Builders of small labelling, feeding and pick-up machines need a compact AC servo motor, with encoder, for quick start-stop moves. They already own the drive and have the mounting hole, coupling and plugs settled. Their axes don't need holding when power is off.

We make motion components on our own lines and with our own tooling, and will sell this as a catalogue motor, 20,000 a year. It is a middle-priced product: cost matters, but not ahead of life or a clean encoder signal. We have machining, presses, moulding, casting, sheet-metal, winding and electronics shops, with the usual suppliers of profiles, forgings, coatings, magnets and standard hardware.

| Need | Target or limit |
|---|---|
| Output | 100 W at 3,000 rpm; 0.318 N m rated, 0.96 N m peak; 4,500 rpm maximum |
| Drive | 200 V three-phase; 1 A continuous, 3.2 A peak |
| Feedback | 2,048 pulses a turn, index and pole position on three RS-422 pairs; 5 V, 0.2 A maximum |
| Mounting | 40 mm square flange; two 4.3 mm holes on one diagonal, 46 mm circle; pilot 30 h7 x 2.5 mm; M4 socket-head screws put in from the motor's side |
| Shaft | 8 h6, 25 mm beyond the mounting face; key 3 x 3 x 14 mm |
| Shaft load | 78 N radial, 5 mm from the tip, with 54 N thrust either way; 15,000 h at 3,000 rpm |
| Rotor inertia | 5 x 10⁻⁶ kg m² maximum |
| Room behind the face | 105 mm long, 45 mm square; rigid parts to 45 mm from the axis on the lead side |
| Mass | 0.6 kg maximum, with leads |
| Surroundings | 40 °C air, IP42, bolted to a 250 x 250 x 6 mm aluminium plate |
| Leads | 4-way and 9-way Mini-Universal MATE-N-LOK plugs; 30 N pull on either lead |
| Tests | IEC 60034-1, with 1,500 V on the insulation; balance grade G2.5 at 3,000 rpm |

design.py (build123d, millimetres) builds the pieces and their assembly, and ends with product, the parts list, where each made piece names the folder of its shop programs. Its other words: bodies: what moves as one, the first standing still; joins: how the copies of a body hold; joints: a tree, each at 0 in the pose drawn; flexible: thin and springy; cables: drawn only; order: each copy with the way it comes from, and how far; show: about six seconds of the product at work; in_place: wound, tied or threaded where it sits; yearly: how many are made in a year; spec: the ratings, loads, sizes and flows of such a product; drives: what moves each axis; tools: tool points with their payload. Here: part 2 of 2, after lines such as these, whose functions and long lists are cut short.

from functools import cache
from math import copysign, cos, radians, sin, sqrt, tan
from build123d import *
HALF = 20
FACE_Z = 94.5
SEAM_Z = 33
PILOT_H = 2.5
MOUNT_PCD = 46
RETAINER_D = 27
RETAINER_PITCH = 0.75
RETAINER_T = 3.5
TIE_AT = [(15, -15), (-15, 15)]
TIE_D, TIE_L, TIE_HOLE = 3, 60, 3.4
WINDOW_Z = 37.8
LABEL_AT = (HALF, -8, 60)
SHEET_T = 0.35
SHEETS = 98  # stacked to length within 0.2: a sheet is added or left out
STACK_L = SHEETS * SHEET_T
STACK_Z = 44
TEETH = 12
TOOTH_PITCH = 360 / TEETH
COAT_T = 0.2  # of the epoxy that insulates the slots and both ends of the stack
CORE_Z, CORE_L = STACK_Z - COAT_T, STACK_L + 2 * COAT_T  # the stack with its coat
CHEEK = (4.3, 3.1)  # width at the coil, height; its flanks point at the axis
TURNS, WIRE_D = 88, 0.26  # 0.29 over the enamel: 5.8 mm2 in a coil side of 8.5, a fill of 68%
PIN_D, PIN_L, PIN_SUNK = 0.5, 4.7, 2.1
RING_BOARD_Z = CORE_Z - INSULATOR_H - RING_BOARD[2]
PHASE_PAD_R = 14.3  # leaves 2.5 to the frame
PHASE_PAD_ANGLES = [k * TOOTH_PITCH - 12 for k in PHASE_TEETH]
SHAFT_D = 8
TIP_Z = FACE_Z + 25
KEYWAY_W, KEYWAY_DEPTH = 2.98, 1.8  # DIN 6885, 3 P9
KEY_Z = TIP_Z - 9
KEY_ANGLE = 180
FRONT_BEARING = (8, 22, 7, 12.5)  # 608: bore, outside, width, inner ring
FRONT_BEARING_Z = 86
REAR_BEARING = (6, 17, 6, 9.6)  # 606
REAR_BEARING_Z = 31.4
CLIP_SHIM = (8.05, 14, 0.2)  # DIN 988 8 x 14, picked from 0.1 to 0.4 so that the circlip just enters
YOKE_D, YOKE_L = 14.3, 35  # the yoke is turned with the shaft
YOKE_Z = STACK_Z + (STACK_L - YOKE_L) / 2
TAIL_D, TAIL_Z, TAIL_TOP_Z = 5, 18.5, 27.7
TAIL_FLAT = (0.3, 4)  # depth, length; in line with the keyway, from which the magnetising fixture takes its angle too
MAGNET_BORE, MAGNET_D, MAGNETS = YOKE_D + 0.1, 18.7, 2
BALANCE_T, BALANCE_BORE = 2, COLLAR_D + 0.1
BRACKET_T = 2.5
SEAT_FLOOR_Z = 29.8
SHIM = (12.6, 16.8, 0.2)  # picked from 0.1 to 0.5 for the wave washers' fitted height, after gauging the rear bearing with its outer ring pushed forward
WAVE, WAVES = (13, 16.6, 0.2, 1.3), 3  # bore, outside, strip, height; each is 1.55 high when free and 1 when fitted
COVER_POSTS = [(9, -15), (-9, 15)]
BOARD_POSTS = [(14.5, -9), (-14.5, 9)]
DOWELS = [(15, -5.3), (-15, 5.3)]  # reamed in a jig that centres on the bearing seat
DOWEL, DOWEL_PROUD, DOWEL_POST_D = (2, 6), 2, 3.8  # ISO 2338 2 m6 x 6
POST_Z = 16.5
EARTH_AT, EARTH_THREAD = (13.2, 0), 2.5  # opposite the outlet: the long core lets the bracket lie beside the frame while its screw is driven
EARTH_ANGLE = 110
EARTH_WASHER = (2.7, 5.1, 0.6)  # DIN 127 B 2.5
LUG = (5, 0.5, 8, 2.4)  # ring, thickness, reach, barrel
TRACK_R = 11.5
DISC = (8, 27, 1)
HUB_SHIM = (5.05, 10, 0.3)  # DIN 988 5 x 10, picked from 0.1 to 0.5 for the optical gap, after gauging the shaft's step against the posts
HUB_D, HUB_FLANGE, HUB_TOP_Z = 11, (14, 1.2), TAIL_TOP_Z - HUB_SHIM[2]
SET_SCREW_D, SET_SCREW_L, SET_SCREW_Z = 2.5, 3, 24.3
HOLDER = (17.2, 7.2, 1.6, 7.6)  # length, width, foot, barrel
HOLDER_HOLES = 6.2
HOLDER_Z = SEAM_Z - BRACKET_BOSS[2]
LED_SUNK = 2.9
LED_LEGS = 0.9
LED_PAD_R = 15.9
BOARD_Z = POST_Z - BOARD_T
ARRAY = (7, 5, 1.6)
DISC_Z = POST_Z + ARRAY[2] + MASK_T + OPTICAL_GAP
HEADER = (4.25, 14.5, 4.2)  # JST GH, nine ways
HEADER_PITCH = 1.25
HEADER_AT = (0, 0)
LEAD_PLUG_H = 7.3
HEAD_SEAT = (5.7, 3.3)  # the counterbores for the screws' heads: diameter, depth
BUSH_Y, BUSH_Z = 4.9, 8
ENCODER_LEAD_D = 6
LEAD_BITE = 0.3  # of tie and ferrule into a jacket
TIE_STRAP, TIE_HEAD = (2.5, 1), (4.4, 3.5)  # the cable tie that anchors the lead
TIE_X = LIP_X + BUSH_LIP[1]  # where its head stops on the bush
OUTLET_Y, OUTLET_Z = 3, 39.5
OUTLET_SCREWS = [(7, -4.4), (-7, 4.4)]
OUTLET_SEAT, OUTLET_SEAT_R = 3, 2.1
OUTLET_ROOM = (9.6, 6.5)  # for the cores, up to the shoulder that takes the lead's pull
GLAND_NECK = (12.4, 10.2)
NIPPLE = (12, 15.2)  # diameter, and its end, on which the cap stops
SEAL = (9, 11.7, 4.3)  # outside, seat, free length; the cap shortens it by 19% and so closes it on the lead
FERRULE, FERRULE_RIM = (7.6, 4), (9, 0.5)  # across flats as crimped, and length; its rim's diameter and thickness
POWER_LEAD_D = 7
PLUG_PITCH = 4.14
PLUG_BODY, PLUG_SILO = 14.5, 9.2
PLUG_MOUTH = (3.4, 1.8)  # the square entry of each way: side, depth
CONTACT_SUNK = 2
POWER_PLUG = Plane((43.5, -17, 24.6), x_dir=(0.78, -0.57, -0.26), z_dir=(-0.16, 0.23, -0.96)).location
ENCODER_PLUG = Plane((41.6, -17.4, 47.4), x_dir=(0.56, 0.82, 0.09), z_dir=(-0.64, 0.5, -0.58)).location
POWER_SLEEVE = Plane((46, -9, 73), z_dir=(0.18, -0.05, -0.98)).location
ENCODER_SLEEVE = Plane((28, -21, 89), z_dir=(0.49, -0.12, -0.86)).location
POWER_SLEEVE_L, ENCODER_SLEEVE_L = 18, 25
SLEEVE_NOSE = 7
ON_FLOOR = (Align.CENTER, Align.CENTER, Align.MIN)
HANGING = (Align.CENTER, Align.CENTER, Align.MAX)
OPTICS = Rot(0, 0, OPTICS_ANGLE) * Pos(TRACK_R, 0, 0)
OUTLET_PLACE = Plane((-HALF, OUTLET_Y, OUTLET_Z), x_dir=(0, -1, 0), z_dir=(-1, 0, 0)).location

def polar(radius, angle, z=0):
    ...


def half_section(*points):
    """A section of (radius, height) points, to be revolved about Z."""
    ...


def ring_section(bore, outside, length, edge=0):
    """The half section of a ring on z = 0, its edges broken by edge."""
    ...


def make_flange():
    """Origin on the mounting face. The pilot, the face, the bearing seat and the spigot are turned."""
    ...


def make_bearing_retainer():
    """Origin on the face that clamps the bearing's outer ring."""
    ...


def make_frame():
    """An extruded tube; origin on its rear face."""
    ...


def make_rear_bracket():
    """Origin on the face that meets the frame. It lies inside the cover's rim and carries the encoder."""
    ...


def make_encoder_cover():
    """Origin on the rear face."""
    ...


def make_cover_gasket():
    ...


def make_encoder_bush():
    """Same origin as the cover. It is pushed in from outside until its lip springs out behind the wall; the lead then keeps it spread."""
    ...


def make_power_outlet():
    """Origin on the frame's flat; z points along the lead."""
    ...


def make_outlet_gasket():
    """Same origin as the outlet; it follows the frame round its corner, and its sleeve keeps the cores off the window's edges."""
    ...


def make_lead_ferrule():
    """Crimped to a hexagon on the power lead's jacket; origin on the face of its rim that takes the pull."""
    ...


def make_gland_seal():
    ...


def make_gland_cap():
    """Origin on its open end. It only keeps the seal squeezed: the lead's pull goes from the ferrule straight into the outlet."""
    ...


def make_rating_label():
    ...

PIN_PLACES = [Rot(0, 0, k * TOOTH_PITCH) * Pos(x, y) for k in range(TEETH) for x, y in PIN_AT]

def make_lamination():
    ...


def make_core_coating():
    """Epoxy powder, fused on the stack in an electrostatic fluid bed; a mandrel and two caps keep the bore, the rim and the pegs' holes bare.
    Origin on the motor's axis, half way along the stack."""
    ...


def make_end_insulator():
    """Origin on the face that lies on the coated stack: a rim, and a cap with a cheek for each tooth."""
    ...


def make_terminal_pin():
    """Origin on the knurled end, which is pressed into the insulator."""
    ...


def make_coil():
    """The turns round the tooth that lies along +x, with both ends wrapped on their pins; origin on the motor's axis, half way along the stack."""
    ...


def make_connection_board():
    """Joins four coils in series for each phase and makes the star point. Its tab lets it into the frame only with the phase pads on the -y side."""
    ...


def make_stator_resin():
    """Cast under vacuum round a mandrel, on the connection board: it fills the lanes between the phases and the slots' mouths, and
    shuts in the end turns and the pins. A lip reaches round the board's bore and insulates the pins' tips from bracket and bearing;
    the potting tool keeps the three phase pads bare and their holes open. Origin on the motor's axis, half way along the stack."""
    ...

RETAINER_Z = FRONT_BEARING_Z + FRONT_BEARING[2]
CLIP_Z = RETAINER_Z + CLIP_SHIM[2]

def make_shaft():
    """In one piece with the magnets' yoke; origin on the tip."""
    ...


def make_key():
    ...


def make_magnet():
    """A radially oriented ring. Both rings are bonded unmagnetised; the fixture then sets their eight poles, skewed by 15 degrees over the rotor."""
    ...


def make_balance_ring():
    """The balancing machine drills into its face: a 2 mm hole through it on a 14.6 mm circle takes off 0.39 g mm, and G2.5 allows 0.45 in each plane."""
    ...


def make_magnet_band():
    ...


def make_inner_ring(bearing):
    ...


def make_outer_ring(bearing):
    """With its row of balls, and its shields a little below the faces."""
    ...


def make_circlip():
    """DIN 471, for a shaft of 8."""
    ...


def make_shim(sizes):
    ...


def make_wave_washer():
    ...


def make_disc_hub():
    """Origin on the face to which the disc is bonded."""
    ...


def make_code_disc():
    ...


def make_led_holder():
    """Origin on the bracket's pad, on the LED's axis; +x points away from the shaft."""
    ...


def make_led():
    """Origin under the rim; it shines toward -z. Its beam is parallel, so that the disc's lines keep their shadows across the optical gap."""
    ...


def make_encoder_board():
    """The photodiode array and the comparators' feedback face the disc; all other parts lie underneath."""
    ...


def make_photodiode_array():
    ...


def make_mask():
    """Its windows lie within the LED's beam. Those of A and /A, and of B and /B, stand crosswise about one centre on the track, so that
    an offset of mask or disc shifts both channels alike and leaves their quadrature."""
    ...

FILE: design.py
def lead_plug_section(play=0):
    """The plug's section, with the rib that keys it."""
    with BuildSketch() as sketch:
        Rectangle(2.8 + play, 12.4 + play)
        with Locations((1.5, 0)):
            Rectangle(0.6 + play, 5 + play)
    return sketch.sketch


def make_board_header():
    with BuildPart() as header:
        Box(*HEADER, align=ON_FLOOR)
        extrude(Pos(0, 0, 1.2) * lead_plug_section(), amount=HEADER[2], mode=Mode.SUBTRACT)
    return header.part


def make_lead_plug():
    with BuildPart() as plug:
        extrude(Pos(0, 0, 1.2) * lead_plug_section(), amount=LEAD_PLUG_H - 1.2)
        with Locations((0, 0, LEAD_PLUG_H)):
            with GridLocations(0, HEADER_PITCH, 1, 9):
                Box(1, 1, 1, align=HANGING, mode=Mode.SUBTRACT)
    return plug.part


# ---------------------------------------------------------------- screws, plugs and sleeves

PAN_HEADS = {2: (4, 1.6), 2.5: (5, 2.1)}


def shank_section(d, length):
    return half_section((0, 0), (d / 2, 0), (d / 2, 0.12 * d - length), (0.38 * d, -length), (0, -length))


def make_pan_screw(d, length):
    head_d, head_h = PAN_HEADS[d]
    with BuildPart() as screw:
        Cylinder(head_d / 2, head_h, align=ON_FLOOR)
        fillet(screw.edges().sort_by(Axis.Z)[-1], 0.55 * head_h)
        revolve(shank_section(d, length))
        with Locations((0, 0, head_h)):
            for turn in (0, 90):
                Box(d, 0.25 * d, 0.6 * head_h, rotation=(0, 0, turn), align=HANGING, mode=Mode.SUBTRACT)
    return screw.part


def make_tie_screw():
    with BuildPart() as screw:
        Cylinder(2.75, TIE_D, align=ON_FLOOR)
        chamfer(screw.edges().sort_by(Axis.Z)[-1], 0.25)
        revolve(shank_section(TIE_D, TIE_L))
        with BuildSketch(Plane.XY.offset(TIE_D)):
            RegularPolygon(1.25, 6, major_radius=False)
        extrude(amount=-1.65, mode=Mode.SUBTRACT)
    return screw.part


def make_set_screw():
    with BuildPart() as screw:
        revolve(shank_section(SET_SCREW_D, SET_SCREW_L))
        with BuildSketch():
            RegularPolygon(0.65, 6, major_radius=False)
        extrude(amount=-1.2, mode=Mode.SUBTRACT)
    return screw.part


def make_dowel():
    with BuildPart() as dowel:
        Cylinder(DOWEL[0] / 2, DOWEL[1], align=ON_FLOOR)
        chamfer(dowel.edges().filter_by(GeomType.CIRCLE), 0.2)
    return dowel.part


def make_earth_lug():
    ring_d, t, reach, barrel_d = LUG
    with BuildPart() as lug:
        with BuildSketch():
            Circle(ring_d / 2)
            Rectangle(reach - 2, 2, align=(Align.MIN, Align.CENTER))
            Circle(1.35, mode=Mode.SUBTRACT)
        extrude(amount=t)
        with BuildSketch(Plane.YZ.offset(reach)):
            with Locations((0, barrel_d / 2 + 0.1)):
                Circle(barrel_d / 2)
                Circle(0.8, mode=Mode.SUBTRACT)
        extrude(amount=-3.5)
    return lug.part


def make_earth_washer():
    """A split spring washer, pressed flat."""
    with BuildPart() as washer:
        revolve(ring_section(*EARTH_WASHER), revolution_arc=350)
    return washer.part


def make_lead_tie():
    """Drawn tight on the encoder lead, which runs along z; origin where its head stops on the bush."""
    (width, t), (length, height), r = TIE_STRAP, TIE_HEAD, ENCODER_LEAD_D / 2 - LEAD_BITE
    with BuildPart() as tie:
        with Locations((0, 0, length / 2)):
            Cylinder(r + t, width)
            with Locations((r + height / 2 + 0.1, 0)):
                Box(height, length, length)
        Hole(r)
    return tie.part


def ways(rows):
    """The places of a square plug's contacts, in the order of their numbers."""
    return [((i - (rows - 1) / 2) * PLUG_PITCH, (j - (rows - 1) / 2) * PLUG_PITCH) for i in range(rows) for j in range(rows)][::-1]


def make_plug(rows):
    """Origin on the face where the cores go in; the latch lies on +x."""
    side = rows * PLUG_PITCH + 1.5
    x = side / 2
    with BuildPart() as plug:
        with BuildSketch():
            RectangleRounded(side, side, 0.5)
        extrude(amount=PLUG_BODY)
        with BuildSketch(Plane.XY.offset(PLUG_BODY)) as silos:
            with Locations(*ways(rows)):
                Rectangle(PLUG_PITCH - 0.5, PLUG_PITCH - 0.5)
            chamfer(silos.vertices().group_by(Axis.Y)[-1], 0.8)  # keys the plug
        extrude(amount=PLUG_SILO)
        # Finger grip, and the rocking latch on its web
        with BuildSketch(Plane.XZ):
            Polygon((x, 0), (x + 2.4, 0), (x + 2.4, 1.4), (x, 3), align=None)
            Polygon((x, 11.5), (x + 2.4, 11.5), (x + 3.2, 5.5), (x + 4.5, 5.5), (x + 4.3, 13), (x + 3.9, 18), (x + 2.8, 19.5),
                    (x + 1.2, 18), (x + 1.2, 16.8), (x + 2.4, 16.8), (x + 2.4, 13.3), (x, 13.3), align=None)
        extrude(amount=2, both=True)
        for place in ways(rows):
            cavity = half_section((0, 0), (1.5, 0), (1.5, 10), (1.1, 10), (1.1, 12), (1.4, 12), (1.4, PLUG_BODY + PLUG_SILO), (0, PLUG_BODY + PLUG_SILO))
            revolve(Pos(*place) * cavity, Axis((*place, 0), (0, 0, 1)), mode=Mode.SUBTRACT)
        with Locations(*ways(rows)):
            Box(PLUG_MOUTH[0], *PLUG_MOUTH, align=ON_FLOOR, mode=Mode.SUBTRACT)
    return plug.part


def make_contact():
    """A crimp pin: its collar stops on the neck of the cavity, and its lances catch behind it."""
    with BuildPart() as contact:
        revolve(half_section((0, 3), (0.9, 3), (0.9, 0), (1.1, 0), (1.1, 7), (1.4, 7), (1.4, 8), (1, 8), (1, 10), (1.38, 10), (0.7, 13), (0.7, 19), (0, 20)))
    return contact.part


def make_sleeve(lead_d, length):
    """Shrunk over the jacket's end and down onto the cores."""
    r, nose_r, shoulder = lead_d / 2, 2.3, length - SLEEVE_NOSE
    with BuildPart() as sleeve:
        revolve(half_section((r, 0), (r + 0.6, 0), (r + 0.6, shoulder + 0.5), (nose_r + 0.6, shoulder + 3), (nose_r + 0.5, length),
                             (nose_r, length), (nose_r, shoulder + 2.6), (r, shoulder)))
    return sleeve.part


# ---------------------------------------------------------------- wiring

def at(place, x=0, y=0, z=0):
    return (place * Pos(x, y, z)).position


def along(place, way=(0, 0, 1)):
    return at(place, *way) - place.position


def cable(d, finish, points, ways_at):
    """A cable through points. ways_at gives its direction at some of them, by number; elsewhere it runs as its neighbours lie."""
    points, through = [Vector(p) for p in points], []
    given = {k % len(points): Vector(way) for k, way in ways_at.items()}
    for k, p in enumerate(points):
        before, after = p - points[max(k - 1, 0)], points[min(k + 1, len(points) - 1)] - p
        way = given.get(k) or sum((v.normalized() for v in (before, after) if v.length), Vector())
        through.append(["housing", [round(v, 2) for v in p], [round(v, 3) for v in way.normalized()]])
    return {"d": d, "finish": finish, "through": through}


OUT, IN, UP, DOWN = (-1, 0, 0), (1, 0, 0), (0, 0, 1), (0, 0, -1)
POWER_JACKET_END = at(OUTLET_PLACE, z=OUTLET_ROOM[1] - FERRULE_RIM[1])
ENCODER_JACKET_END = Vector(-12.5, BUSH_Y, BUSH_Z)
POWER_LOOP = [(-47.5, 4.5, 40.5), (-56.5, 8.5, 43.5), (-63, 12.5, 49), (-67.5, 16, 57.5), (-69, 18, 68.5), (-66, 19, 81.5), (-58.5, 19.5, 93.5), (-45.5, 19, 103.5),
              (-32, 18, 110.5), (-17, 16, 116.5), (-3, 12.5, 120.5), (9, 8.5, 121.5), (21, 3, 118), (31.5, -2, 110.5), (39.5, -6, 97.5)]
ENCODER_LOOP = [(-37.5, 5.5, 9.5), (-45, 8.5, 13.5), (-53.5, 14, 22.5), (-60, 18.5, 32), (-64.5, 22.5, 44.5), (-66.5, 25, 59), (-65.5, 26.5, 75), (-62, 26, 90),
                (-55, 22.5, 104.5), (-45.5, 17, 115), (-33, 8.5, 122.5), (-19.5, 0, 126.5), (-7.5, -7, 125.5), (3.5, -12.5, 119.5), (15, -17, 109)]
POWER_CORES_BOW = (2.5, 4.5, -1.5)  # they pass behind the encoder plug
# The phase cores' ways under the connection board as radius, angle and height
PHASE_RUNS = [[(15.3, 187, 36), (14.3, 206, 36.2)],
              [(14.4, 182, 35.2), (14.4, 221, 34.7), (14.8, 237, 35.5)],
              [(13.6, 176, 35.5), (11.9, 217, 34.8), (11.9, 238, 34.8), (13, 273, 36.4)]]
EARTH_RUN = [(14.2, 135, 35.4), (14.6, 100, 34.6), (14.6, 68, 34.3)]
RED, WHITE, BLUE, GREEN, YELLOW, GREY, BLACK = "#a02828", "#eeeeee", "#2a6fb8", "#22a868", "#e2d060", "#9a9a9a", "#181818"
POWER_COLOURS = [RED, WHITE, BLUE, GREEN]  # U, V, W, earth
ENCODER_COLOURS = ["#9cd3dc", "#9cd3dc", YELLOW, YELLOW, GREEN, GREEN, GREY, RED, GREEN]  # A, /A, B, /B, S, /S, 0 V, 5 V, screen
POWER_CORE_D, ENCODER_CORE_D, LED_WIRE_D = 1.5, 0.8, 0.6
ENCODER_CORE_BEND = 3.9
SERVICE_LOOP = (6, 10.3, 9.6)  # where the encoder's cores turn back after they have passed their plug
EARTH_PLACE = Pos(*EARTH_AT, SEAM_Z) * Rot(0, 0, EARTH_ANGLE)
HEADER_PLACE = Pos(*HEADER_AT, BOARD_Z) * Rot(180, 0, 0)


def jacket(d, start, straight, loop, sleeve, sleeve_l):
    points = [start, start - Vector(straight, 0, 0), *loop, at(sleeve), at(sleeve, z=sleeve_l - SLEEVE_NOSE)]
    return cable(d, "black plastic", points, {0: OUT, 1: OUT, -2: along(sleeve), -1: along(sleeve)})


def loose_cores(d, colours, rows, sleeve, sleeve_l, plug, bow=None):
    """From the jacket's end, out of the sleeve, to the contacts."""
    cores, out, into = [], along(sleeve), along(plug)
    for colour, (x, y) in zip(colours, ways(rows)):
        spread = along(plug, (x, y, 0)).rotate(Axis((0, 0, 0), into.cross(out)), into.get_angle(out)) * (1.1 * d / PLUG_PITCH)
        nose, mouth = at(sleeve, z=sleeve_l) + spread, at(plug, x, y, -0.5)
        middle = [(nose + mouth) / 2 + Vector(bow)] if bow else []
        points = [nose - out * SLEEVE_NOSE, nose, *middle, mouth, at(plug, x, y, CONTACT_SUNK + 3)]
        cores.append(cable(d, f"{colour} plastic", points, {0: out, 1: out, -2: into, -1: into}))
    return cores


def power_cores():
    """Through the window and under the connection board: U, V and W to their pads, the earth to its lug."""
    starts = [POWER_JACKET_END + Vector(0, y, z) for y, z in ((-2.2, -0.7), (-0.8, -0.2), (0.8, -0.2), (2.2, -0.7))]
    gates = [Vector(1 - HALF, OUTLET_Y + y, WINDOW_Z - 0.5) for y in (-2.4, -0.8, 0.8, 2.4)]
    cores = [cable(POWER_CORE_D, f"{colour} plastic", [start, gate, *(polar(*p) for p in run), polar(PHASE_PAD_R, angle, RING_BOARD_Z)], {0: IN})
             for colour, start, gate, run, angle in zip(POWER_COLOURS, starts, gates, PHASE_RUNS, PHASE_PAD_ANGLES)]
    barrel = [at(EARTH_PLACE, LUG[2] - sunk, 0, LUG[3] / 2 + 0.1) for sunk in (-0.5, 3)]
    into = along(EARTH_PLACE, OUT)
    return cores + [cable(POWER_CORE_D, f"{GREEN} plastic", [starts[3], gates[3], *(polar(*p) for p in EARTH_RUN), *barrel], {0: IN, -2: into, -1: into})]


def encoder_cores():
    """From the jacket's end round a loop and up into the keyed plug; the loop lets them be plugged in while the cover is off."""
    cores = []
    for k, colour in enumerate(ENCODER_COLOURS):
        mouth, lane = at(HEADER_PLACE, 0, (4 - k) * HEADER_PITCH, LEAD_PLUG_H), Vector(0, (4 - k) / 2, -(k % 2) * ENCODER_CORE_D)
        turn, back = Vector(SERVICE_LOOP) + lane, Vector(SERVICE_LOOP[0], mouth.Y, mouth.Z - ENCODER_CORE_BEND)
        apex = (turn + back) / 2 + Vector(IN) * (turn - back).length / 2
        points = [ENCODER_JACKET_END + lane, turn - Vector(IN) * SERVICE_LOOP[0], turn, apex, back, mouth, mouth + Vector(UP)]
        cores.append(cable(ENCODER_CORE_D, f"{colour} plastic", points, {0: IN, 1: IN, 2: IN, 4: OUT, 5: UP, 6: UP}))
    return cores


def led_wires():
    """From the LED's legs round the disc's rim to the board."""
    out, leg_z = LED_PAD_R - TRACK_R, HOLDER_Z - LED_SUNK + 1.7
    return [cable(LED_WIRE_D, f"{colour} plastic", [at(OPTICS, x, y, z) for x, z in ((0, leg_z), (out - 3, leg_z), (out, leg_z - 3), (out, POST_Z))],
                  {0: along(OPTICS, IN), 1: along(OPTICS, IN), 2: DOWN, 3: DOWN}) for colour, y in ((RED, LED_LEGS), (BLACK, -LED_LEGS))]


def copies(piece, count):
    return [f"{piece}-{k + 1}" for k in range(count)]


if __name__ == "__main__":
    lamination, insulator, coil = make_lamination(), make_end_insulator(), make_coil()
    magnet, balance_ring, contact, tie_screw = make_magnet(), make_balance_ring(), make_contact(), make_tie_screw()
    small_screw, cover_screw = make_pan_screw(2, 6), make_pan_screw(2.5, 20)
    middle, flip, keyed = STACK_Z + STACK_L / 2, Rot(180, 0, 0), Rot(0, 0, KEY_ANGLE)
    pin, dowel, wave_washer = make_terminal_pin(), make_dowel(), make_wave_washer()
    contact_places = [plug * Pos(x, y, CONTACT_SUNK) for plug, rows in ((POWER_PLUG, 2), (ENCODER_PLUG, 3)) for x, y in ways(rows)]
    assembly = Compound(children=[
        Location((0, 0, SEAM_Z)) * make_frame(),  # Frame-1
        Location((0, 0, FACE_Z)) * make_flange(),  # Flange-1
        Location((0, 0, RETAINER_Z)) * make_bearing_retainer(),  # Bearing retainer-1
        Location((0, 0, SEAM_Z)) * make_rear_bracket(),  # Rear bracket-1
        *[Location((x, y, SEAM_Z - BRACKET_T)) * flip * tie_screw for x, y in TIE_AT],  # Tie screw
        *[Location((0, 0, STACK_Z + k * SHEET_T)) * lamination for k in range(SHEETS)],  # Lamination
        Location((0, 0, middle)) * make_core_coating(),  # Core coating-1
        Location((0, 0, CORE_Z + CORE_L)) * insulator,  # End insulator-1
        Location((0, 0, CORE_Z)) * flip * insulator,  # End insulator-2
        *[Location((0, 0, CORE_Z - CHEEK[1] + PIN_SUNK)) * place * pin for place in PIN_PLACES],  # Terminal pin
        *[Location((0, 0, middle), (0, 0, k * TOOTH_PITCH)) * coil for k in range(TEETH)],  # Coil
        Location((0, 0, RING_BOARD_Z)) * make_connection_board(),  # Connection board-1
        Location((0, 0, middle)) * make_stator_resin(),  # Stator resin-1
        Location((0, 0, TIP_Z)) * keyed * make_shaft(),  # Shaft-1
        keyed * Location((SHAFT_D / 2 - KEYWAY_DEPTH, 0, KEY_Z)) * make_key(),  # Key-1
        *[Location((0, 0, YOKE_Z + k * YOKE_L / MAGNETS)) * magnet for k in range(MAGNETS)],  # Magnet
        Location((0, 0, YOKE_Z + YOKE_L)) * balance_ring,  # Balance ring-1
        Location((0, 0, YOKE_Z - BALANCE_T)) * balance_ring,  # Balance ring-2
        Location((0, 0, YOKE_Z - BALANCE_T)) * make_magnet_band(),  # Magnet band-1
        Location((0, 0, FRONT_BEARING_Z)) * make_inner_ring(FRONT_BEARING),  # Front bearing inner-1
        Location((0, 0, FRONT_BEARING_Z)) * make_outer_ring(FRONT_BEARING),  # Front bearing outer-1
        Location((0, 0, RETAINER_Z)) * make_shim(CLIP_SHIM),  # Circlip shim-1
        Location((0, 0, CLIP_Z)) * make_circlip(),  # Circlip-1
        Location((0, 0, REAR_BEARING_Z)) * make_inner_ring(REAR_BEARING),  # Rear bearing inner-1
        Location((0, 0, REAR_BEARING_Z)) * make_outer_ring(REAR_BEARING),  # Rear bearing outer-1
        Location((0, 0, SEAT_FLOOR_Z)) * make_shim(SHIM),  # Shim-1
        *[Location((0, 0, SEAT_FLOOR_Z + SHIM[2] + k * WAVE[2])) * wave_washer for k in range(WAVES)],  # Wave washer
        EARTH_PLACE * make_earth_lug(),  # Earth lug-1
        Location((*EARTH_AT, SEAM_Z + LUG[1])) * make_earth_washer(),  # Earth washer-1
        Location((*EARTH_AT, SEAM_Z + LUG[1] + EARTH_WASHER[2])) * make_pan_screw(EARTH_THREAD, 5),  # Earth screw-1
        Location((0, 0, HOLDER_Z)) * OPTICS * make_led_holder(),  # LED holder-1
        Location((0, 0, HOLDER_Z - LED_SUNK)) * OPTICS * make_led(),  # LED-1
        Location((0, 0, HOLDER_Z - HOLDER[2])) * OPTICS * Pos(0, -HOLDER_HOLES) * flip * small_screw,  # Holder screw-1
        Location((0, 0, HUB_TOP_Z)) * make_shim(HUB_SHIM),  # Hub shim-1
        Location((0, 0, DISC_Z + DISC[2])) * keyed * make_disc_hub(),  # Disc hub-1
        Location((0, 0, DISC_Z)) * make_code_disc(),  # Code disc-1
        keyed * Location((TAIL_D / 2 - TAIL_FLAT[0] + SET_SCREW_L, 0, SET_SCREW_Z), (0, 90, 0)) * make_set_screw(),  # Set screw-1
        *[Location((x, y, POST_Z - DOWEL_PROUD)) * dowel for x, y in DOWELS],  # Board dowel
        Location((0, 0, BOARD_Z)) * make_encoder_board(),  # Encoder board-1
        Location((0, 0, POST_Z)) * OPTICS * make_photodiode_array(),  # Photodiode array-1
        Location((0, 0, POST_Z + ARRAY[2])) * OPTICS * make_mask(),  # Mask-1
        HEADER_PLACE * make_board_header(),  # Board header-1
        HEADER_PLACE * make_lead_plug(),  # Lead plug-1
        *[Location((x, y, BOARD_Z)) * flip * small_screw for x, y in BOARD_POSTS],  # Board screw
        Location((0, 0, SEAM_Z)) * make_cover_gasket(),  # Cover gasket-1
        Location((0, 0, 0)) * make_encoder_bush(),  # Encoder bush-1
        Plane((TIE_X, BUSH_Y, BUSH_Z), x_dir=DOWN, z_dir=IN).location * make_lead_tie(),  # Lead tie-1
        Location((0, 0, 0)) * make_encoder_cover(),  # Encoder cover-1
        *[Location((x, y, HEAD_SEAT[1])) * flip * cover_screw for x, y in COVER_POSTS],  # Cover screw
        OUTLET_PLACE * make_outlet_gasket(),  # Outlet gasket-1
        OUTLET_PLACE * make_power_outlet(),  # Power outlet-1
        *[OUTLET_PLACE * Pos(x, y, OUTLET_SEAT) * small_screw for x, y in OUTLET_SCREWS],  # Outlet screw
        OUTLET_PLACE * Pos(0, 0, OUTLET_ROOM[1]) * make_lead_ferrule(),  # Lead ferrule-1
        OUTLET_PLACE * Pos(0, 0, (SEAL[1] + NIPPLE[1] - SEAL[2]) / 2) * make_gland_seal(),  # Gland seal-1
        OUTLET_PLACE * Pos(0, 0, GLAND_NECK[1]) * make_gland_cap(),  # Gland cap-1
        Plane(LABEL_AT, x_dir=(0, 1, 0), z_dir=(1, 0, 0)).location * make_rating_label(),  # Rating label-1

        POWER_SLEEVE * make_sleeve(POWER_LEAD_D, POWER_SLEEVE_L),  # Power sleeve-1
        ENCODER_SLEEVE * make_sleeve(ENCODER_LEAD_D, ENCODER_SLEEVE_L),  # Encoder sleeve-1
        POWER_PLUG * make_plug(2),  # Power plug-1
        ENCODER_PLUG * make_plug(3),  # Encoder plug-1
        *[place * contact for place in contact_places],  # Contact
    ])

sheets, coils = copies("Lamination", SHEETS), copies("Coil", TEETH)
magnets, contacts = copies("Magnet", MAGNETS), copies("Contact", 13)
pins, dowels = copies("Terminal pin", 2 * TEETH), copies("Board dowel", 2)
front_bearing, rear_bearing = "ball bearing 608-2Z C3, 8 x 22 x 7", "ball bearing 606-2Z C3, 6 x 17 x 6"
board_plug = "JST GH connector, 9 ways: header BM09B-GHS-TBT and plug GHR-09V-S"


def thread(male, d, pitch, start, end):
    return {"male": male, "d": d, "pitch": pitch, "from": [0, 0, start], "to": [0, 0, end]}


product = {
    "name": "AC servo motor, 100 W, with incremental encoder",
    "yearly": 20000,
    "pieces": {
        "Frame": {"folder": "frame", "material": "aluminium 6063-T6", "finish": "black paint"},
        "Flange": {"folder": "flange", "material": "aluminium A380", "finish": "aluminium",
                   "threads": [thread(False, RETAINER_D, RETAINER_PITCH, PILOT_H, -0.7)]},
        "Bearing retainer": {"folder": "bearing_retainer", "material": "free-cutting steel 11SMnPb30", "finish": "brass",  # yellow passivated zinc
                             "threads": [thread(True, RETAINER_D, RETAINER_PITCH, 0, RETAINER_T)]},
        "Rear bracket": {"folder": "rear_bracket", "material": "aluminium A380", "finish": "aluminium"},
        "Lamination": {"folder": "lamination", "material": "electrical steel M270-35A", "finish": "steel"},
        "End insulator": {"folder": "end_insulator", "material": "PBT-GF30 V0", "finish": "#d9d2b8 plastic"},
        "Connection board": {"folder": "connection_board", "material": "FR4", "finish": "green plastic"},
        "Shaft": {"folder": "shaft", "material": "steel C45", "finish": "steel"},
        "Balance ring": {"folder": "balance_ring", "material": "brass C260", "finish": "brass"},
        "Disc hub": {"folder": "disc_hub", "material": "aluminium 6061-T6", "finish": "aluminium"},
        "LED holder": {"folder": "led_holder", "material": "PBT-GF30", "finish": "black plastic"},
        "Encoder board": {"folder": "encoder_board", "material": "FR4", "finish": "green plastic"},
        "Encoder cover": {"folder": "encoder_cover", "material": "PBT-GF30 V0", "finish": "black plastic"},
        "Cover gasket": {"folder": "cover_gasket", "material": "rubber NBR", "finish": "black rubber"},
        "Encoder bush": {"folder": "encoder_bush", "material": "TPU", "finish": "black rubber"},
        "Power outlet": {"folder": "power_outlet", "material": "PBT-GF30 V0", "finish": "black plastic"},
        "Outlet gasket": {"folder": "outlet_gasket", "material": "rubber NBR", "finish": "black rubber"},
        "Gland seal": {"folder": "gland_seal", "material": "rubber NBR", "finish": "black rubber"},
        "Gland cap": {"folder": "gland_cap", "material": "PA6 V0", "finish": "black plastic"},
        "Rating label": {"folder": "rating_label", "material": "PET", "finish": "#c8c8c8 plastic"},
        "Coil": {"bought": f"enamelled copper wire {WIRE_D} mm, class F: {TURNS} turns wound on the tooth, 2.5 ohm", "material": "copper", "finish": "copper", "grams": 3.6},
        "Magnet band": {"bought": "aramid yarn, wound wet with epoxy", "material": "aramid", "finish": "#c9a93a plastic", "grams": 0.3},
        "Core coating": {"bought": f"epoxy resin powder for slot insulation, class F, 40 kV/mm: fused on the stack {COAT_T} thick", "material": "epoxy",
                         "finish": "#3f7f5a plastic", "grams": 2.6},
        "Stator resin": {"bought": "epoxy potting resin, mineral filled, class F, 1 W/m K", "material": "epoxy", "finish": "#3a2f28 plastic", "grams": 11},
        "Terminal pin": {"bought": f"terminal pin {PIN_D} x {PIN_L} with a knurled end, tinned", "material": "phosphor bronze", "finish": "tin", "grams": 0.008},
        "Magnet": {"bought": "ring magnet NdFeB N42SH, radially oriented, 18.7 x 14.4 x 17.5, nickel plated; magnetised with 8 poles after bonding",
                   "material": "NdFeB", "finish": "nickel", "grams": 14.7},
        "Key": {"bought": "parallel key DIN 6885 A 3 x 3 x 14", "material": "steel C45", "finish": "steel", "grams": 0.9},
        "Front bearing inner": {"bought": front_bearing, "material": "bearing steel 100Cr6", "finish": "steel", "grams": 3.5},
        "Front bearing outer": {"bought": front_bearing, "material": "bearing steel 100Cr6", "finish": "steel", "grams": 9.5},
        "Rear bearing inner": {"bought": rear_bearing, "material": "bearing steel 100Cr6", "finish": "steel", "grams": 1.8},
        "Rear bearing outer": {"bought": rear_bearing, "material": "bearing steel 100Cr6", "finish": "steel", "grams": 4.7},
        "Circlip": {"bought": "circlip DIN 471 8 x 0.8", "material": "spring steel", "finish": "blackened steel", "grams": 0.2, "flexible": True},
        "Shim": {"bought": "bearing shim for a 17 mm seat, 0.2 mm", "material": "spring steel", "finish": "steel", "grams": 0.15},
        "Circlip shim": {"bought": "shim ring DIN 988 8 x 14 x 0.2", "material": "spring steel", "finish": "steel", "grams": 0.16},
        "Hub shim": {"bought": "shim ring DIN 988 5 x 10 x 0.3", "material": "spring steel", "finish": "steel", "grams": 0.14},
        "Wave washer": {"bought": "wave spring washer for a 17 mm bearing, 1.55 mm free, 22 N at 1 mm", "material": "spring steel",
                        "finish": "blackened steel", "grams": 0.15, "flexible": True},
        "Code disc": {"bought": "code disc 27 mm, chrome on glass, 2048 lines with coded index and pole tracks", "material": "glass", "finish": "clear", "grams": 1.3},
        "Mask": {"bought": "fixed mask for 2048 lines, chrome on glass, with push-pull windows for A, B and index", "material": "glass", "finish": "clear", "grams": 0.04},
        "LED": {"bought": "infrared LED 850 nm with lens, TO-46, 1.5 V 20 mA: point source for encoders, collimated to a half angle of 1.5 degrees or less",
                "material": "steel", "finish": "nickel", "grams": 0.3},
        "Photodiode array": {"bought": "photodiode array, 10 cells on 3 x 3 mm, 5 V", "material": "ceramic", "finish": "black plastic", "grams": 0.15},
        "Board header": {"bought": board_plug, "material": "PA6", "finish": "#efe9d4 plastic", "grams": 0.3},
        "Lead plug": {"bought": board_plug, "material": "PA6", "finish": "#efe9d4 plastic", "grams": 0.3},
        "Earth lug": {"bought": "earth ring terminal M2.5, 0.5 mm2, tinned", "material": "brass C260", "finish": "tin", "grams": 0.2},
        "Earth washer": {"bought": "spring washer DIN 127 B 2.5", "material": "spring steel", "finish": "zinc steel", "grams": 0.07},
        "Lead tie": {"bought": "cable tie 2.5 mm, heat stabilised, cut off at its head", "material": "PA6", "finish": "#efe9d4 plastic", "grams": 0.1},
        "Lead ferrule": {"bought": "flanged crimp ferrule for 7 mm cable", "material": "brass C260", "finish": "tin", "grams": 0.9},
        "Power plug": {"bought": "plug Mini-Universal MATE-N-LOK 172167-1, 4 ways, 600 V 9 A", "material": "PA6", "finish": "#e8e6d2 plastic", "grams": 1.6},
        "Encoder plug": {"bought": "plug Mini-Universal MATE-N-LOK 172169-1, 9 ways", "material": "PA6", "finish": "#e8e6d2 plastic", "grams": 3.2},
        "Contact": {"bought": "crimp pin contact Mini-Universal MATE-N-LOK", "material": "brass C260", "finish": "tin", "grams": 0.2},
        "Power sleeve": {"bought": "heat-shrink sleeve 9.5 mm", "material": "polyolefin", "finish": "black rubber", "grams": 0.3},
        "Encoder sleeve": {"bought": "heat-shrink sleeve 8 mm", "material": "polyolefin", "finish": "black rubber", "grams": 0.3},
        "Tie screw": {"bought": "ISO4762 M3x60"},
        "Cover screw": {"bought": "ISO7045 M2.5x20", "finish": "blackened steel"},
        "Earth screw": {"bought": "ISO7045 M2.5x5"},
        "Outlet screw": {"bought": "ISO7045 M2x6", "finish": "blackened steel"},
        "Board screw": {"bought": "ISO7045 M2x6"},
        "Holder screw": {"bought": "ISO7045 M2x6"},
        "Set screw": {"bought": "ISO4026 M2.5x3"},
        "Board dowel": {"bought": "ISO2338 2x6"},
    },
    "bodies": {
        "housing": ["Frame-1"],
        "rotor": ["Shaft-1", "Key-1", *magnets, "Balance ring-1", "Balance ring-2", "Magnet band-1", "Front bearing inner-1",
                  "Circlip shim-1", "Circlip-1", "Rear bearing inner-1", "Hub shim-1", "Disc hub-1", "Code disc-1", "Set screw-1"],
    },
    "joins": [
        *[[a, b, "glue"] for a, b in zip(sheets, sheets[1:])],  # bonding varnish
        *[[sheet, "Frame-1", "press"] for sheet in sheets],  # shrunk
        [sheets[0], "Frame-1", "glue"], [sheets[-1], "Frame-1", "glue"],  # and bonded all along the rim: one-part epoxy, class F, cured at 120 C
        *[[pin, "End insulator-2", "press"] for pin in pins],
        *[[coil, "End insulator-1", "tie"] for coil in coils],
        *[[pin, coils[k // 2], "solder"] for k, pin in enumerate(pins)],
        *[[pin, "Connection board-1", "solder"] for pin in pins],
        *[["Stator resin-1", piece, "glue"] for piece in ["End insulator-1", "End insulator-2", "Connection board-1", "Core coating-1", *coils]],
        ["Core coating-1", sheets[0], "glue"], ["Core coating-1", sheets[-1], "glue"],  # fused on, and cured at 200 C
        ["End insulator-1", "Core coating-1", "glue"], ["End insulator-2", "Core coating-1", "glue"],  # by the resin
        ["Key-1", "Shaft-1", "press"],
        ["Front bearing inner-1", "Shaft-1", "press"], ["Rear bearing inner-1", "Shaft-1", "press"], ["Circlip-1", "Shaft-1", "snap"],
        *[[magnet, "Shaft-1", "glue"] for magnet in magnets],  # neutral-curing elastic silicone, set at 120 C, so that the warm yoke never stretches the rings
        *[[ring, piece, "glue"] for ring in copies("Balance ring", 2) for piece in ("Shaft-1", "Magnet band-1")],
        *[[dowel, "Rear bracket-1", "press"] for dowel in dowels],  # m6 in H7, set with retaining compound
        ["Code disc-1", "Disc hub-1", "glue"], ["LED-1", "LED holder-1", "glue"], ["Mask-1", "Photodiode array-1", "glue"],
        ["Photodiode array-1", "Encoder board-1", "solder"], ["Board header-1", "Encoder board-1", "solder"],
        ["Rating label-1", "Frame-1", "glue"],
        ["Lead ferrule-1", "Power outlet-1", "press"], ["Gland cap-1", "Power outlet-1", "snap"], ["Encoder bush-1", "Encoder cover-1", "snap"],
        # Thread locker
        ["Bearing retainer-1", "Flange-1", "glue"], ["Set screw-1", "Disc hub-1", "glue"],
        *[[screw, "Flange-1", "glue"] for screw in copies("Tie screw", 2)],
        *[[screw, "Frame-1", "glue"] for screw in copies("Outlet screw", 2)],
        *[[screw, "Rear bracket-1", "glue"] for screw in ["Holder screw-1", *copies("Board screw", 2), *copies("Cover screw", 2)]],
        *[[contact, "Power plug-1" if k < 4 else "Encoder plug-1", "snap"] for k, contact in enumerate(contacts)],
    ],
    "joints": [{"name": "shaft", "type": "hinge", "on": "housing", "moves": "rotor", "at": [0, 0, FACE_Z], "axis": [0, 0, 1]}],
    # Direct drive, 12 slots and 8 poles, 0.41 N m/A cold and 0.38 hot: 0.87 A gives the rated torque, 2.8 A the peak; 4500 rpm at most.
    "drives": [{"joint": "shaft", "by": ["Coil-1", "Magnet-1"], "rated": 0.318, "peak": 0.96, "speed": 27000, "brake": False}],
    "tools": [{"on": "Shaft-1", "at": [0, 0, TIP_Z], "payload_kg": 5.5}],
    # Motor rail: 200 V three-phase from the separate drive, 0.87 A rated and 2.8 A peak, by the power plug (1 U, 2 V, 3 W) and 0.5 mm2, 105 C cores to the
    #   connection board and the coils. Contact 4 earths the housing at its own screw. Fuses, overload trip and the stop contactor are the drive's.
    # Encoder rail: 5 V, 0.15 A from the drive, by the encoder plug (8 and 7) and 28 AWG cores to the encoder board, which feeds the LED by two wires.
    #   The line driver sends A (1, 2), B (3, 4) and index with pole position (5, 6) to the drive's input; 9 is the screen. There is no brake or fan.
    "cables": [
        jacket(POWER_LEAD_D, POWER_JACKET_END, 12, POWER_LOOP, POWER_SLEEVE, POWER_SLEEVE_L),
        jacket(ENCODER_LEAD_D, ENCODER_JACKET_END, 18.5, ENCODER_LOOP, ENCODER_SLEEVE, ENCODER_SLEEVE_L),
        *loose_cores(POWER_CORE_D, POWER_COLOURS, 2, POWER_SLEEVE, POWER_SLEEVE_L, POWER_PLUG, POWER_CORES_BOW),
        *loose_cores(ENCODER_CORE_D, ENCODER_COLOURS, 3, ENCODER_SLEEVE, ENCODER_SLEEVE_L, ENCODER_PLUG),
        *power_cores(), *encoder_cores(), *led_wires(),
    ],
    "order": [
        {"put": sheets[:1]},
        *[{"put": [sheet], "from": UP, "travel": 5} for sheet in sheets[1:]],
        {"put": ["Core coating-1"], "in_place": "poured"},  # the powder is drawn through the slots, melts on and cures; then a 1500 V test
        {"put": ["End insulator-1"], "from": UP, "travel": 10},
        {"put": ["End insulator-2"], "from": DOWN, "travel": 10},
        {"put": pins, "from": DOWN, "travel": 8},
        *[{"put": [coil], "in_place": "wound"} for coil in coils],
        {"put": ["Connection board-1"], "from": DOWN, "travel": 10},
        {"put": ["Stator resin-1"], "in_place": "poured"},
        {"put": ["Frame-1"], "from": DOWN, "travel": 50},  # hot, over the epoxy on the core's rim, up to its shoulder
        {"put": ["Outlet gasket-1"], "from": OUT, "travel": 10},
        # The lead, with its ferrule crimped on, is drawn through the outlet from inside before its plug is fitted
        {"group": "outlet", "steps": [{"put": ["Power outlet-1"]}, {"put": ["Lead ferrule-1"], "from": IN, "travel": 12}]},
        {"put": ["@outlet"], "from": OUT, "travel": 10},
        {"put": copies("Outlet screw", 2), "from": OUT, "travel": 22},
        {"put": ["Gland seal-1"], "from": OUT, "travel": 10},
        {"put": ["Gland cap-1"], "from": OUT, "travel": 10},
        {"group": "rotor", "steps": [
            {"put": ["Shaft-1"]},
            {"put": ["Balance ring-1"], "from": UP, "travel": 45},
            {"put": ["Magnet-2"], "from": DOWN, "travel": 65},
            {"put": ["Magnet-1"], "from": DOWN, "travel": 48},
            {"put": ["Balance ring-2"], "from": DOWN, "travel": 30},
            {"put": ["Magnet band-1"], "in_place": "wound"},  # then the rotor is balanced and magnetised
            {"put": ["Rear bearing inner-1", "Rear bearing outer-1"], "from": DOWN, "travel": 22}]},
        {"group": "front", "steps": [
            {"put": ["Flange-1"]},
            {"put": ["Front bearing inner-1", "Front bearing outer-1"], "from": UP, "travel": 15},
            {"put": ["@rotor"], "from": DOWN, "travel": 40},
            {"put": ["Circlip shim-1"], "from": UP, "travel": 30},
            {"put": ["Circlip-1"], "from": UP, "travel": 30},
            {"put": ["Bearing retainer-1"], "from": UP, "travel": 30}]},
        {"put": ["@front"], "from": UP, "travel": 72},
        {"group": "rear", "steps": [
            {"put": ["Rear bracket-1"]},
            {"put": dowels, "from": DOWN, "travel": 8},
            {"put": ["Earth lug-1"], "from": UP, "travel": 8},
            {"put": ["Earth washer-1"], "from": UP, "travel": 8},
            {"put": ["Earth screw-1"], "from": UP, "travel": 12},
            {"put": ["Shim-1"], "from": UP, "travel": 12},
            *[{"put": [washer], "from": UP, "travel": 12} for washer in copies("Wave washer", WAVES)]]},
        {"put": ["@rear"], "from": DOWN, "travel": 24},
        {"put": copies("Tie screw", 2), "from": DOWN, "travel": 78},
        {"group": "lamp", "steps": [{"put": ["LED holder-1"]}, {"put": ["LED-1"], "from": UP, "travel": 12}]},
        {"put": ["@lamp"], "from": DOWN, "travel": 16},
        {"put": ["Holder screw-1"], "from": DOWN, "travel": 20},
        # The hub is clamped by its own screw on an air spindle; under a microscope the disc's track is centred within 0.005, its index
        # is turned to the screw, and the glue is cured by light
        {"group": "disc", "steps": [{"put": ["Disc hub-1"]}, {"put": ["Code disc-1"], "from": DOWN, "travel": 6}]},
        {"put": ["Hub shim-1"], "from": DOWN, "travel": 14},
        {"put": ["@disc"], "from": DOWN, "travel": 14},  # up to the shim, which sets the gap
        {"put": ["Set screw-1"], "from": OUT, "travel": 20},  # onto the flat, which sets the commutation angle
        # The board lies on a fixture with the bracket's two dowels; under a microscope the mask is set to them within 0.01, and bonded
        {"group": "reader", "steps": [
            {"put": ["Encoder board-1"]},
            {"put": ["Photodiode array-1"], "from": UP, "travel": 6},
            {"put": ["Mask-1"], "from": UP, "travel": 6},
            {"put": ["Board header-1", "Lead plug-1"], "from": DOWN, "travel": 10}]},  # the plug latches in later, with its lead
        {"put": ["@reader"], "from": DOWN, "travel": 10},
        {"put": copies("Board screw", 2), "from": DOWN, "travel": 16},
        {"put": ["Cover gasket-1"], "from": DOWN, "travel": 30},
        # The lead is threaded through the bush before its crimped cores are latched into their plug
        {"group": "cover", "steps": [
            {"put": ["Encoder cover-1"]},
            {"put": ["Encoder bush-1"], "from": OUT, "travel": 10},
            # Tied and cut off with the lead pushed through beyond the rim; drawing the lead back takes the head over the catch and up to the bush
            {"put": ["Lead tie-1"], "in_place": "tied"}]},
        {"put": ["@cover"], "from": DOWN, "travel": 34},
        {"put": copies("Cover screw", 2), "from": DOWN, "travel": 26},
        # Sleeves are shrunk onto the leads, and the plugs hang on their crimped cores; the leads are no steps of their own
        {"put": ["Power sleeve-1"], "from": tuple(along(POWER_SLEEVE, DOWN)), "travel": 20},
        {"put": ["Encoder sleeve-1"], "from": tuple(along(ENCODER_SLEEVE, DOWN)), "travel": 10},
        {"put": ["Power plug-1"], "from": IN, "travel": 20},
        {"put": contacts[:4], "from": tuple(along(POWER_PLUG, DOWN)), "travel": 23},
        {"put": ["Encoder plug-1"], "from": IN, "travel": 20},
        {"put": contacts[4:], "from": tuple(along(ENCODER_PLUG, DOWN)), "travel": 23},
        {"put": ["Key-1"], "from": tuple(polar(1, KEY_ANGLE)), "travel": 8},
        {"put": ["Rating label-1"], "from": IN, "travel": 5},
    ],
    "show": [{"move": {"shaft": 90}, "seconds": 0.6}, {"move": {"shaft": 180}, "seconds": 0.6}, {"move": {"shaft": 1440}, "seconds": 3, "steady": True},
             {"move": {"shaft": 720}, "seconds": 1.8}],
    "spec": {
        "grams": 500, "volts": 200, "watts": 100, "ip": 42,  # the mass includes both leads; the watts are those at the shaft
        "mates": [["Flange-1", f"PCD {MOUNT_PCD}"]],
        "loads": [{"on": "Shaft-1", "newtons": 78, "way": [0, 1, 0], "at": [0, 0, TIP_Z - 5]}, {"on": "Shaft-1", "newtons": 54, "way": DOWN, "at": [0, 0, TIP_Z]},
                  {"joint": "shaft", "newton_metres": 0.96}],
    },
}
